Subject: Cable drag chain for small machines

Hello,

We supply builders of small CNC machines and gantries. They need a cable drag chain to carry cables and air hoses from the frame to a moving carriage. Loose cables kink and get caught. We expect to sell 50,000 a year. It is a cheap product, and price decides the sale.

We sell by the metre, so each chain must reach at least 1 m from fixing screws to fixing screws when laid out. Users must be able to shorten or lengthen it with hand tools. Their cables already have plugs fitted, so they have to be laid in from the side, not threaded through.

The clear space for cables should be at least 13 mm high and 18 mm wide. The cables are up to 6 mm thick, weigh up to 0.4 kg/m together and may not bend tighter than 25 mm radius, measured at the middle of that space.

The carriage travels up to 1 m, with the frame fixing at mid-travel. The lower run lies in a trough 32 mm wide, whose floor may be up to 5 mm below the frame's mounting face. The upper run has no support and must not sag below level when new. Nothing may rise more than 105 mm above the frame's mounting face. The chain should weigh no more than 300 g.

A snagged chain, or a cable pulled tight in it, can see 80 N. Nothing may break or pop open.

Each end is held by two countersunk M3 screws, 12 mm apart across the chain. Users tie their cables down at both ends with 3.6 x 1.2 mm cable ties, and want to renew the ties without undoing the screws.

The machines run two shifts a day at 0 to 70 °C, with dust and some chips. Nobody will grease the chain.

Regards,
Purchasing

---

**What the brief comes down to**

- The chain bends one way only, to a fixed radius, and stands by itself when straight.
- The worst free run comes with the chain at full length. The bend takes about 86 mm of the 980 mm between end pivots and leaves 894 mm for both runs. With the carriage 500 mm past the frame fixing, the upper run is (894 + 500)/2 = 697 mm.
- Chain and cables weigh 0.66 kg/m, or 6.5 N/m. The moment at mid-run is 6.5 × 0.697²/8 = 0.39 N m.
- The 80 N pull puts 40 N on each side of a joint.

**Decisions**

1. **Separate snap-together links in plastic.** Steel side plates only 0.8 mm thick would weigh about 360 g for 49 links, before any floors or bars, against 300 g allowed. A one-piece strip with thin hinges can't be lengthened by hand. Each link therefore has two moulded pins at one end and two holes at the other, which saves 100 loose axles.

2. **Bend radius 28 mm, pitch 20 mm.** With pivots on a 28 mm circle, the middle of a link comes to √(28² − 10²) = 26.2 mm from the bend's centre, above the 25 mm limit. A 30 mm pitch would need fewer links but gives 23.6 mm. A 38 mm radius would be kinder to cables, but would rise to about 110 mm. Each joint swings 2 × asin(10/28) = 42°.

3. **49 links.** The screws sit 17 mm beyond each end pivot, so the reach is 49 × 20 + 34 = 1,014 mm. With 48 links it is 994 mm, too short.

4. **A section of 19 × 28 mm.** The cable space is 15 × 20 mm. Floor and crossbar add 2 mm each. On each side come an inner cheek of 1.8 mm, a gap of 0.2 mm and an outer cheek of 2 mm. The overlapping cheeks take side loads off the pins.

5. **Glass-filled nylon, PA6-GF30, for every piece.** I estimate the closed run's bending stiffness at 3.15 N m², still to be tested. The loaded run then sags 5 × 6.5 × 0.697⁴/(384 × 3.15) = 6 mm. Unfilled nylon, once it has taken up moisture, is about a sixth as stiff and would sag nearly 40 mm. The nylon runs dry.

6. **A straight stop that is 0.3° short of straight.** Below the pivot, each link ends in a heel that butts on the link before. A dead straight chain would hang below level by its sag. At 0.3° a joint, the run arches up by (0.00524/20) × 697²/8 = 16 mm, which leaves about 10 mm. The heel bears 8.4 mm below the pin, so it takes 390/8.4 = 46 N, about 3 MPa on the floor's end alone.

7. **Holes 0.125 mm short of the pitch.** The pin is 5.75 mm in a 6 mm hole. With the hole on pitch, the pin would travel 0.125 mm before it bore, and the joint would open by 0.125/8.4 = 0.85°, more than the camber. Set short, the pin already bears when the heel closes.

8. **The radius stop is a tooth between the cheeks.** It runs in a notch in the next link's tail and meets the notch's upper flank at 42°. It adds no width.

9. **Snap-on crossbars on the inside of the bend.** This side faces up in the lower run, so cables are laid in from above, and the closed floors roll on the trough. With a bar off, the opening is 15 mm wide. A hinged bar can't get lost, but needs another pivot on every link. The separate bar is a flat moulding. A tight cable presses on a bar with 80 × 2 sin 21° = 57 N. Tongues under lips in the side plates hold it, by 0.7 mm of overlap.

10. **Two different brackets.** One has holes and the other pins, to suit the ends of the chain.
    - The hole bracket lets the first link tip back 20°. A trough 5 mm low needs asin(5.4/20) = 16°.
    - The arched run leaves the carriage at a slope of 5.2°. The pin bracket's heel is relieved by 7°, so that the run can rise from a level bracket.
    - The hole bracket's mounting face lies 9.9 mm below the pivot, because the link's heel swings on 9.75 mm. The pin bracket shares this height.

**Making 2.45 million links a year**

- **Links:** injection moulded on end in two cavities. The halves part across the lugs that seat the crossbar, and side slides form pins, holes and outer faces. Channel and floor are drafted 0.5° or more both ways from there. At an estimated 15 s a shot, this is 5,100 press hours a year.
- **Crossbars:** moulded flat in four cavities without slides, because the tool parts at the tongues' tips.
- **Brackets:** moulded sole down, with side slides for holes or pins.
- **Gates:** each sits in a recess 0.4 mm deep, so its stub can't bear on the trough, the next bar or the mounting face.
- **Bought parts:** none. Screws and ties are the user's.

**Assembly, with no bars on at the joint being snapped**

1. Let the mouldings take up moisture, so that the cheeks don't crack.
2. Snap links 21 to 49 and the pin bracket together in a straight line, then press on bars 22 to 49.
3. Snap the hole bracket and links 1 to 20 together, then press on bars 1 to 19.
4. Join the two lengths and press on the last two bars.

Bars stiffen the side plates. I estimate 1.1 percent peak strain when open links snap together and 1.6 percent with bars on. Users must take off the bars at a joint before they part or join it.

**Check against the brief**

| Target | Verdict |
|---|---|
| Reach 1 m | Met: 1,014 mm |
| Travel 1 m | Met by length: at either end the runs are 697 and 197 mm |
| Shorten or lengthen by hand | Met by layout: a screwdriver parts the cheeks; force to be tested |
| Lay cables in from the side | Met: 15 mm opening for 6 mm cables |
| Cable space 13 × 18 mm | Met: 15 × 20 mm |
| Bend 25 mm at mid-space | Met as drawn: 26.2 mm, or about 25.4 mm with the pins' play taken up. Not yet shown for moulded links: a stop 0.1 mm out takes off another 0.4 mm, so it must be trimmed along with the heel. A 6 mm cable pulled onto the bars bends to about 22 mm, so cables need slack |
| 32 mm trough | Met: 28 mm |
| Trough 5 mm low | Met if the frame's plate ends at the bracket's pivot, which the buyer has yet to confirm |
| No sag below level | About 10 mm in hand by estimate; to be tested, also at 70 °C |
| 105 mm height | 9.9 + 56 + 9.5 + 16 = 91 mm with the lower run flat. The camber also lifts a long, empty lower run at the bend, so this is to be tested. The carriage's plate must end at the pivot |
| 300 g | Met: 260 g |
| 80 N | To be tested, for joints, stops, bars and tie tabs. Pins bear at about 5 MPa; bars should hold 70 N against 57 N by estimate |
| M3 screws 12 mm apart | Met: 3.5 mm holes at 12 mm, countersunk to 6.8 mm |
| Ties renewed in place | Met: open-ended tabs, 1.4 mm clear of the mounting face |
| 0 to 70 °C | Far below the nylon's melting point of 220 °C, but it softens by 70 °C, so the 80 N tests must be run hot too; cold snapping to be tested |
| Two shifts, no grease | Wear to be tested |
| Dust and chips | Partly met: the inner face is open between bars and the floors part in the bend, so the chain needs blowing out. Open until the buyer says whether users will do that |
| 50,000 a year | To be tested: the press hours rest on an estimated shot time, and the 99 snaps in each chain haven't been timed |
| Cheap | Not costed: tools, material, moulding and assembly must be priced before release |

**Weak spots**

- A heel error of 0.1 mm turns a joint by 0.7°, more than the camber. Under 0.03 mm in every heel uses up the 10 mm in hand. The heel must be trimmed in each cavity at the tool's try-out; until then this stays open.
- Creep and wear will eat into the 10 mm in hand.
- A crossbar comes right off and can be lost.

design.py (build123d, millimetres) builds the pieces and their assembly, and ends with product, the parts list, where each made piece names the folder of its shop programs. Its other words: bodies: what moves as one, the first standing still; joins: how the copies of a body hold; joints: a tree, each at 0 in the pose drawn; stops: copies that meet at the end of a range; order: each copy with the way it comes from, and how far; show: about six seconds of the product at work; stands: false if it is held, hung or bolted down; mounted: what a wall, door or bench holds; part_of: the larger machine; carries: the load of its use; yearly: how many are made in a year; spec: the ratings, loads, sizes and flows of such a product.

FILE: design.py
"""Plastic cable drag chain, 15 x 20 inside, R28, with snap-on crossbars and two end brackets."""
from itertools import accumulate
from math import asin, cos, degrees, radians, sin, sqrt, tan

from build123d import *


# Chain. Links and brackets have a pivot on the y axis; +z is the inside of the bend.
links = 49
pitch = 20
height = 19
inner_width = 20
width = inner_width + 8
bend_radius = 28
swing = degrees(2 * asin(pitch / 2 / bend_radius))
camber = 0.3  # each joint stops this short of straight, so that the loaded free run doesn't sag
wall = 2
floor_z = wall - height / 2
play = 0.2
mould_draft = 0.5
edge_break = 0.3

# Joint
crown = 0.15  # the link's edges fall away from its parting line, for draft
nose_r = height / 2 - crown
hole_d = 6
pin_play = 0.25
pin_d = hole_d - pin_play
hole_x = pitch - pin_play / 2  # the pin bears as the heel closes, so that play doesn't sag the free run
pin_chamfer = 0.3
pin_bevel = 0.9  # lead-in on the side that carries no pull
pin_slope, pin_slope_z = 12, 0.4  # below this height the pin's end falls away, so that it lies flat on the leaning cheek as it snaps in
pin_sunk = 0.3
dimple_d, dimple_depth = 2.4, 0.5
mouth_y = width / 2 - wall  # inside of the outer cheeks
cheek_y = mouth_y - play  # outside of the inner cheeks
shoulder_x = 4.3
heel = 3.2  # straight stop, behind the pin
heel_r = 0.5  # the corner on which a link rolls off the tray
hub_r = 5.5
tooth_angle = 175  # flank of the radius stop
ramp_length, ramp_depth = 4, 1  # lead-in for the pins
line_r, line_length, line_width, line_depth = 6, 10, 0.8, 0.3  # U-shaped line round the hole
recess_width, recess_depth = 4, 0.4  # sinks the gate marks below the faces that bear

# Crossbar. Its tongues snap under lips in the side plates, so the whole cable space is clear
bar_x = 7.3  # middle of bar and lugs, and the link's parting line
bar_length = 13.4
bar_y = inner_width / 2 - play
bar_z = height / 2 - wall
seat_play = 0.1  # of the bar on its lugs and under its lips
barb, barb_land = 0.7, 0.2
tongue_y = inner_width / 2 + barb
tongue_tip, hold_angle = 0.8, 10  # the tongue's height at its tip and the slope of its top
lug_y, lug_angle = 7.5, 25  # the lugs' sloping flanks centre the bar and seat it
slot_length, slot_width = 5.6, 0.8  # for a screwdriver, between lug and bar
ease = 0.5  # edges that the cables pass over

# Brackets
bracket_length = 29.5
tip_height, tip_r, tip_draft = 11.5, 2.5, 3
slope_start = 60  # angle on the nose at which the sloping edge begins
step_x = 10.3
sole = 3
mount_z = -9.9  # the mounting face lies below the swing of the next link's heel
sole_z = mount_z + sole
heel_relief = 7  # lets the cambered run rise from a level pin bracket
back_swing = 20  # the hole bracket tips back this far, to its stop
tooth_x = heel_r + (heel - heel_r) * cos(radians(back_swing)) + (nose_r - heel_r) * sin(radians(back_swing))  # where the heel then bears
screw_x, screw_spacing, screw_d, screw_head_d = 17, 12, 3.5, 6.8  # ISO 10642 M3
tabs, tab_pitch, tab_length, tab_neck = 3, 7, 6.5, 3.5  # T-shaped tabs for 3.6 x 1.2 cable ties
tab_head, tab_head_length, tie_room = 5.5, 2, 1.4
comb_x, comb_width = bracket_length - tab_length, (tabs + 1) * tab_pitch - tab_head

bends = {0: -18.5, 1: 5, 2: 2.5, 15: 38.5, 16: swing, 17: 16, 18: 39, 19: 23.5, 20: 12.5,
         32: 22.5, 33: 34.5, 34: 13.5, 35: 36.5, 36: 33, 37: swing}
flat_link = 7

reach = height  # cuts run out this far from a pivot


def polar(r, angle):
    return r * cos(radians(angle)), r * sin(radians(angle))


def shoulder():
    """Room for the nose of the link before, with a flat that clears it at full bend."""
    r = nose_r + play
    low = (shoulder_x, -sqrt(r**2 - shoulder_x**2))
    flat = polar(r, 90 - swing)
    high = (shoulder_x, flat[1] + (flat[0] - shoulder_x) * tan(radians(swing)))
    with BuildSketch() as room:
        with BuildLine():
            ThreePointArc(low, (r, 0), flat)
            Polyline(flat, high, (shoulder_x, reach), (-reach, reach), (-reach, -reach), (shoulder_x, -reach), low)
        make_face()
    return room.sketch


def heel_face(r, angle):
    """Ends of the heel's face, from a hub of radius r outward, turned about the pivot."""
    return [Vector(-heel, z).rotate(Axis.Z, angle) for z in (-sqrt(r**2 - heel**2), -reach)]


def notch(relief=0):
    """Cut in the inner cheek's tail: the heel stops the joint straight, the upper flank at full bend"""
    low, foot = heel_face(hub_r, relief)
    flank = tooth_angle - swing
    with BuildSketch() as cut:
        with BuildLine():
            ThreePointArc(low, (-hub_r, 0), polar(hub_r, flank))
            Polyline(polar(hub_r, flank), polar(reach, flank), (-reach, -reach), foot, low)
        make_face()
    return cut.sketch


def seat():
    """Room for the next link's inner cheek; it leaves the tooth that runs in the notch and the cambered face for the heel"""
    r, hub = nose_r + play, hub_r + play
    low, foot = heel_face(hub, camber)
    flat = polar(r, 90 + swing)
    high = (-shoulder_x, flat[1] - (flat[0] + shoulder_x) * tan(radians(swing)))
    with BuildSketch() as room:
        with BuildLine():
            RadiusArc(low, polar(hub, tooth_angle), hub)
            Line(polar(hub, tooth_angle), polar(r, tooth_angle))
            RadiusArc(polar(r, tooth_angle), flat, r)
            Polyline(flat, high, (-shoulder_x, reach), (reach, reach), (reach, -reach), foot, low)
        make_face()
    return room.sketch


def pins():
    """Both pivot pins, with chamfered and dimpled ends and a bevel on the side that goes in first."""
    end, r = width / 2 - pin_sunk, pin_d / 2
    with BuildPart() as pair:
        with BuildSketch():
            Polygon((0, cheek_y), (r, cheek_y), (r, end - pin_chamfer), (r - pin_chamfer, end), (dimple_d / 2, end),
                    (dimple_d / 2 - dimple_depth, end - dimple_depth), (0, end - dimple_depth), align=None)
        revolve(axis=Axis.Y)
        split(bisect_by=Plane((-r, end - pin_bevel, 0), z_dir=(1, -1, 0)))
        split(bisect_by=Plane((0, end, pin_slope_z), z_dir=(0, -1, tan(radians(pin_slope)))))
        mirror(about=Plane.XZ)
    return pair.part


def plan(*corners):
    """An outline that is symmetric about the chain's middle, from its corners (x, y) on one side."""
    with BuildSketch() as outline:
        Polygon(*[(x, -y) for x, y in corners], *reversed(corners), align=None)
    return outline.sketch


def bevels(z, across, *ends):
    """Cuts that ease a floor's ends, so that they don't chafe the cables"""
    with BuildPart() as cuts:
        with BuildSketch(Plane.XZ):
            with Locations([(x, z) for x in ends]):
                RegularPolygon(ease, 4)
        extrude(amount=across / 2, both=True)
    return cuts.part


def tongue_top(y):
    """Height of a tongue's sloping top above the crossbar's underside."""
    return tongue_tip + (tongue_y - y) * tan(radians(hold_angle))


def lug_section(low, high, gap):
    """The crossbar's notch between two heights above its underside, less a gap at each flank."""
    with BuildSketch() as section:
        with Locations((0, low)):
            Trapezoid(slot_length + 2 * ((wall - low) * tan(radians(lug_angle)) - gap), high - low, 90 - lug_angle, align=(Align.CENTER, Align.MIN))
    return section.sketch


def make_link():
    with BuildPart() as link:
        with BuildSketch(Plane.XZ):
            with BuildLine():
                Polyline((0, nose_r), (bar_x, height / 2), (pitch, nose_r))
                ThreePointArc((pitch, nose_r), (pitch + nose_r, 0), (pitch, -nose_r))
                Polyline((pitch, -nose_r), (bar_x, -height / 2), (-heel, -nose_r), (-nose_r, 0))
                RadiusArc((-nose_r, 0), (0, nose_r), nose_r)
            make_face()
        extrude(amount=width / 2, both=True)

        # Pin end: inner cheeks with their stop notches
        with BuildSketch(Plane.XZ.offset(cheek_y), Plane.XZ.offset(-width / 2)):
            add(shoulder())
        extrude(amount=width / 2 - cheek_y, mode=Mode.SUBTRACT)
        with BuildSketch(Plane.XZ):
            add(notch())
        extrude(amount=width / 2, both=True, mode=Mode.SUBTRACT)
        fillet(link.edges().filter_by(Axis.Y).sort_by_distance((-heel, 0, -nose_r))[0], heel_r)
        chamfer([e for e in link.edges() if abs(e.center().Y) > width / 2 - 0.01], edge_break)
        add(pins())

        # Hole end: outer cheeks, drafted inside and ramped at the nose
        ramp_x = pitch + nose_r - ramp_length
        ramp_y = mouth_y + (ramp_x - pitch / 2) * tan(radians(mould_draft))
        with BuildPart(mode=Mode.SUBTRACT):
            with BuildSketch(Plane.XZ):
                with Locations((pitch, 0)):
                    add(seat())
            extrude(amount=width / 2, both=True)
            with BuildSketch():
                add(plan((pitch / 2, mouth_y), (ramp_x, ramp_y), (ramp_x + 2 * ramp_length, ramp_y + 2 * ramp_depth)))
            extrude(amount=reach, both=True, mode=Mode.INTERSECT)
        with BuildSketch(Plane.XZ):
            with Locations((hole_x, 0)):
                Circle(hole_d / 2)
        extrude(amount=width / 2, both=True, mode=Mode.SUBTRACT)
        with BuildSketch(Plane.XZ.offset(width / 2), Plane.XZ.offset(line_depth - width / 2)):
            with BuildLine():
                bow = CenterArc((pitch, 0), line_r, -90, 180)
                Line(bow @ 0, bow @ 0 - (line_length, 0))
                Line(bow @ 1, bow @ 1 - (line_length, 0))
            trace(line_width=line_width)
        extrude(amount=-line_depth, mode=Mode.SUBTRACT)

        # Cable channel and a flute for the gate, drafted both ways from the parting line; the floor's ends are eased
        with BuildSketch(Plane.YZ.offset(bar_x)):
            with Locations((0, wall)):
                RectangleRounded(inner_width, height, ease)
            with Locations((0, recess_depth - height / 2)):
                RectangleRounded(recess_width, wall, ease, align=(Align.CENTER, Align.MAX))
        extrude(amount=reach, both=True, taper=-mould_draft, mode=Mode.SUBTRACT)
        add(bevels(floor_z, inner_width - 2 * ease, -heel, pitch - heel), mode=Mode.SUBTRACT)

        # Rebates for the crossbar's tongues, on both sides of the lugs' roots
        rebate_y = tongue_y + seat_play
        with BuildPart(mode=Mode.SUBTRACT):
            with BuildSketch(Plane.YZ.offset(bar_x)):
                with Locations((0, bar_z + wall)):
                    Rectangle(2 * rebate_y, 2 * wall)
            extrude(amount=reach, both=True, taper=-mould_draft)
            with BuildSketch(Plane.XZ):
                with Locations((bar_x, bar_z)):
                    add(lug_section(-ease, wall - play, seat_play))
            extrude(amount=width / 2, both=True, mode=Mode.SUBTRACT)

        # Lips over the tongues, with a lead-in on top
        root_y = rebate_y + ease
        root_z, lip_z = (bar_z + tongue_top(y) + seat_play for y in (root_y, inner_width / 2))
        with BuildSketch(Plane.YZ.offset(bar_x)):
            Polygon((root_y, root_z), (root_y, nose_r), (rebate_y, nose_r), (inner_width / 2, lip_z + barb_land), (inner_width / 2, lip_z), align=None)
            mirror(about=Plane.YZ)
        extrude(amount=bar_length / 2, both=True, taper=mould_draft)

        # Lugs in the crossbar's notches, flush with its underside; the screwdriver bears on them
        with BuildSketch(Plane.XZ.offset(lug_y), Plane.XZ.offset(-root_y)) as lug:
            with Locations((bar_x, bar_z)):
                add(lug_section(0, wall - play, seat_play))
            fillet(lug.vertices(), ease)
        extrude(amount=root_y - lug_y)
    return link.part


def make_crossbar():
    with BuildPart() as bar:
        # Section with a tongue at each end, chamfered below as a lead-in
        with BuildSketch(Plane.YZ):
            Polygon((0, 0), (tongue_y - ease, 0), (tongue_y, ease), (tongue_y, tongue_tip), (bar_y, tongue_top(bar_y)), (bar_y, wall), (0, wall), align=None)
            mirror(about=Plane.YZ)
        extrude(amount=bar_length / 2, both=True)
        with BuildSketch(Plane.XZ) as side:
            Rectangle(bar_length, wall, align=(Align.CENTER, Align.MIN))
            chamfer(side.vertices().group_by(Axis.Y)[0], ease)
            fillet(side.vertices().group_by(Axis.Y)[-1], ease)
        extrude(amount=width / 2, both=True, mode=Mode.INTERSECT)

        # Notches for the lugs; each leaves a slot, undercut for the screwdriver's tip
        slot_y = lug_y - slot_width
        with BuildSketch(Plane.XZ.offset(slot_y), Plane.XZ.offset(-width / 2)):
            add(lug_section(0, wall, 0))
        extrude(amount=width / 2 - slot_y, mode=Mode.SUBTRACT)
        chamfer([e for e in bar.edges().filter_by(Axis.X).group_by(Axis.Z)[0] if abs(e.center().Y) < lug_y], edge_break)

        # Recess for the gate
        with BuildSketch():
            with Locations((bar_length / 2 - recess_depth, 0)):
                RectangleRounded(wall, recess_width, ease, align=(Align.MIN, Align.CENTER))
        extrude(amount=wall, mode=Mode.SUBTRACT)
    return bar.part


def bracket_blank():
    """What both brackets share: outline, channel, screw holes and tie comb."""
    tip = (bracket_length - tip_height * tan(radians(tip_draft)), tip_height - nose_r)
    with BuildPart() as blank:
        with BuildSketch(Plane.XZ) as side:
            with BuildLine():
                ThreePointArc(polar(nose_r, slope_start), (-nose_r, 0), (0, -nose_r))
                Polyline((0, -nose_r), (heel, mount_z), (bracket_length, mount_z), tip, polar(nose_r, slope_start))
            make_face()
            fillet(side.vertices().sort_by_distance(tip)[0], tip_r)
        extrude(amount=width / 2, both=True)
        chamfer([e for e in blank.edges() if abs(e.center().Y) > width / 2 - 0.01], edge_break)

        # Channel: it starts as a link's, then its floor rises to the sole and it widens to keep the walls even
        with BuildPart(mode=Mode.SUBTRACT) as channel:
            with BuildSketch(Plane.XY.offset(floor_z)):
                add(plan((-reach, inner_width / 2), (step_x + wall / 2, inner_width / 2), (step_x + 1.5 * wall, mouth_y), (2 * reach, mouth_y)))
            extrude(amount=height, taper=-mould_draft)
            with BuildSketch(Plane.XZ):
                Polygon((bar_x, floor_z), (3 * reach, floor_z), (3 * reach, sole_z), (step_x, sole_z), align=None)
            extrude(amount=width / 2, both=True, mode=Mode.SUBTRACT)
            fillet([e for e in channel.edges() if e.center().Z < sole_z + 0.01 and abs(e.center().Y) > lug_y and e.bounding_box().size.X > ease], wall / 2)
        add(bevels(sole_z, tabs * tab_pitch, bracket_length), mode=Mode.SUBTRACT)

        with Locations((screw_x, 0, sole_z)), GridLocations(0, screw_spacing, 1, 2):
            CounterSinkHole(screw_d / 2, screw_head_d / 2, counter_sink_angle=90)
        with Locations((step_x, 0, mount_z)):
            Cylinder(recess_width / 2, 2 * recess_depth, mode=Mode.SUBTRACT)

        # Tie comb: open at the end and clear of the mounting face, so ties slip on with the bracket screwed down
        with Locations((comb_x, 0, mount_z)):
            Box(tab_length, comb_width, tie_room, align=(Align.MIN, Align.CENTER, Align.MIN), mode=Mode.SUBTRACT)
        with BuildSketch(Plane.XY.offset(sole_z)):
            with Locations((comb_x + tab_length / 2, 0)):
                Rectangle(tab_length, comb_width)
                with GridLocations(0, tab_pitch, 1, tabs):
                    Rectangle(tab_length, tab_neck, mode=Mode.SUBTRACT)
            with Locations((bracket_length - tab_head_length / 2, 0)), GridLocations(0, tab_pitch, 1, tabs):
                Rectangle(tab_head_length, tab_head, mode=Mode.SUBTRACT)
        extrude(amount=sole, both=True, mode=Mode.SUBTRACT)
    return blank.part


def make_hole_bracket():
    with BuildPart() as bracket:
        add(bracket_blank())

        # Room for the first link, ramped at the nose. It leaves two teeth, which brace the cheeks:
        # their tops stop the link at the bend radius and their fronts stop it backward
        flank = 180 - tooth_angle
        with BuildPart(mode=Mode.SUBTRACT):
            with BuildSketch(Plane.XY.offset(floor_z)) as mouth:
                add(plan((-nose_r - ramp_length, mouth_y + 2 * ramp_depth), (ramp_length - nose_r, mouth_y), (2 * reach, mouth_y)))
            extrude(amount=height, taper=-mould_draft)
            extrude(mouth.sketch, amount=-sole)
            with BuildSketch(Plane.XZ):
                Polygon((-reach, -reach), (tooth_x, -reach), (tooth_x, sole_z), polar(tooth_x + seat_play, flank), polar(reach, flank),
                        (reach, reach), (-reach, reach), align=None)
            extrude(amount=width, both=True, mode=Mode.INTERSECT)
        add(bevels(floor_z, inner_width - wall, tooth_x), mode=Mode.SUBTRACT)

        with BuildSketch(Plane.XZ):
            Circle(hole_d / 2)
        extrude(amount=width / 2, both=True, mode=Mode.SUBTRACT)
    return bracket.part


def make_pin_bracket():
    with BuildPart() as bracket:
        add(bracket_blank())

        # Inner cheeks, with a link's pins and radius stop and a relieved heel
        with BuildSketch(Plane.XZ.offset(cheek_y), Plane.XZ.offset(-width / 2)):
            with Locations((step_x, 0)):
                Rectangle(2 * reach, 2 * reach, align=(Align.MAX, Align.CENTER))
        extrude(amount=width / 2 - cheek_y, mode=Mode.SUBTRACT)
        with BuildSketch(Plane.XZ):
            add(notch(heel_relief))
        extrude(amount=width / 2, both=True, mode=Mode.SUBTRACT)
        add(bevels(floor_z, inner_width - wall, -heel - floor_z * tan(radians(heel_relief))), mode=Mode.SUBTRACT)
        add(pins())
    return bracket.part


# Headings of the hole bracket, the links and the pin bracket; pivot k lies between headings k and k + 1
pose = [bends.get(k, camber) for k in range(links + 1)]
headings = list(accumulate(pose, initial=-sum(pose[:flat_link])))
along = [Vector(cos(radians(h)), 0, sin(radians(h))) for h in headings]
run = list(accumulate((pitch * way for way in along[1:-1]), initial=Vector()))
pivots = [p - run[flat_link] + Vector(0, 0, height / 2) for p in run]
places = [Location(p, (0, -h, 0)) for p, h in zip(pivots, headings[1:])]

if __name__ == "__main__":
    link, crossbar = make_link(), make_crossbar()
    assembly = Compound(children=[
        Location(pivots[0], (0, -headings[0], 180)) * make_hole_bracket(),  # Hole bracket-1
        *[place * link for place in places[:-1]],  # Link
        *[place * Pos(bar_x, 0, bar_z) * crossbar for place in places[:-1]],  # Crossbar
        places[-1] * make_pin_bracket(),  # Pin bracket-1
    ])

chain = ["Hole bracket-1", *[f"Link-{k}" for k in range(1, links + 1)], "Pin bracket-1"]
bars = {k: f"Crossbar-{k}" for k in range(1, links + 1)}
body = ["fixed end", *[f"link {k}" for k in bars], "moving end"]
splice = 20  # the two lengths in which the chain is built meet after this link


def hinge(k):
    """A pivot and its range from stop to stop."""
    low = {0: -back_swing, links: camber - heel_relief}.get(k, camber)
    unfolded = {f"pivot {j}": camber - angle for j, angle in bends.items() if j != k}
    kind = {"holds_by": "load", "after": unfolded} if pose[k] in (low, swing) else {"limp": True}
    return {"name": f"pivot {k}", "type": "hinge", "on": body[k], "moves": body[k + 1], "at": pivots[k],
            "axis": [0, -1, 0], "range": [low - pose[k], swing - pose[k]], **kind}


def snap_links(first, last):
    """Steps that snap each open link or bracket over the pins of the next."""
    return [{"put": [chain[k]], "from": -along[k], "travel": pitch} for k in range(last, first - 1, -1)]


def press_bars(first, last):
    """Steps that press each crossbar down the flanks of its lugs."""
    return [{"put": [bars[k]], "from": along[k].rotate(Axis.Y, lug_angle - 90), "travel": 2 * wall} for k in range(last, first - 1, -1)]


def u_bend(start, lift=0, curl=links + 1):
    """Joint values for a chain that turns back at pivot `start`, its end `lift` degrees above the carriage, and curls under again from pivot `curl`."""
    lower, upper, step = start - flat_link, links - start - 180 / swing, swing - camber
    turn = 180 - lift - camber * (links - flat_link - upper / 2 - lower**2 / 2 / upper)
    heading = [(k - flat_link) * camber + min(max((k - start) * step, 0), turn) + min(max((k - curl) * step, 0), 180) for k in range(links + 2)]
    if not lift:
        heading[-1] = 180  # the carriage holds the pin bracket level
    return {f"pivot {k}": heading[k + 1] - heading[k] - pose[k] for k in range(flat_link, links + 1)}


black = {"material": "PA6-GF30", "finish": "#2b2d2c plastic"}
product = {
    "name": "Plastic cable drag chain 15 x 20, R28",
    "yearly": 50000,
    "pieces": {"Link": {"folder": "link", **black}, "Crossbar": {"folder": "crossbar", **black},
               "Hole bracket": {"folder": "hole_bracket", **black}, "Pin bracket": {"folder": "pin_bracket", **black}},
    "bodies": {body[k]: [chain[k], bars[k]] if k in bars else [chain[k]] for k in range(links + 2)},
    # A crossbar is snapped fast to its link; the snap from link to link only traps the pins, which turn
    "joins": [*[[bars[k], chain[k], "snap"] for k in bars], *[[a, b, "snap"] for a, b in zip(chain, chain[1:])]],
    "joints": [hinge(k) for k in range(links + 1)],
    "stops": [{"joint": f"pivot {k}", "at": end, "between": chain[k:k + 2]} for k in range(links + 1) for end in hinge(k)["range"]],
    "order": [*snap_links(splice + 1, links + 1), *press_bars(splice + 2, links),
              {"group": "lower run", "steps": [*snap_links(0, splice), *press_bars(1, splice - 1)]},
              {"put": ["@lower run"], "from": -along[splice], "travel": pitch}, *press_bars(splice, splice + 1)],
    "show": [*[{"move": u_bend(15, lift=7, curl=33 + k), "seconds": 0.1 if k else 0.5, "steady": True} for k in range(18)],
             {"move": u_bend(15), "seconds": 0.5},
             *[{"move": u_bend(k), "seconds": 0.22, "steady": True} for k in (*range(16, 24), *range(22, 14, -1))]],
    "part_of": "CNC machine",
    "stands": False,
    "mounted": [chain[0], chain[-1]],
    "carries": [{"on": chain[21:33], "newtons": 1.2}],
    "spec": {"size": [None, width, None], "grams": 260,
             "mates": [[chain[0], f"holes {screw_spacing}"], [chain[-1], f"holes {screw_spacing}"]],
             "loads": [{"on": chain[14], "newtons": 100, "way": along[14]}, {"on": chain[38], "newtons": 100, "way": -along[38]},
                       {"joint": "pivot 26", "newton_metres": 0.7}]},
}
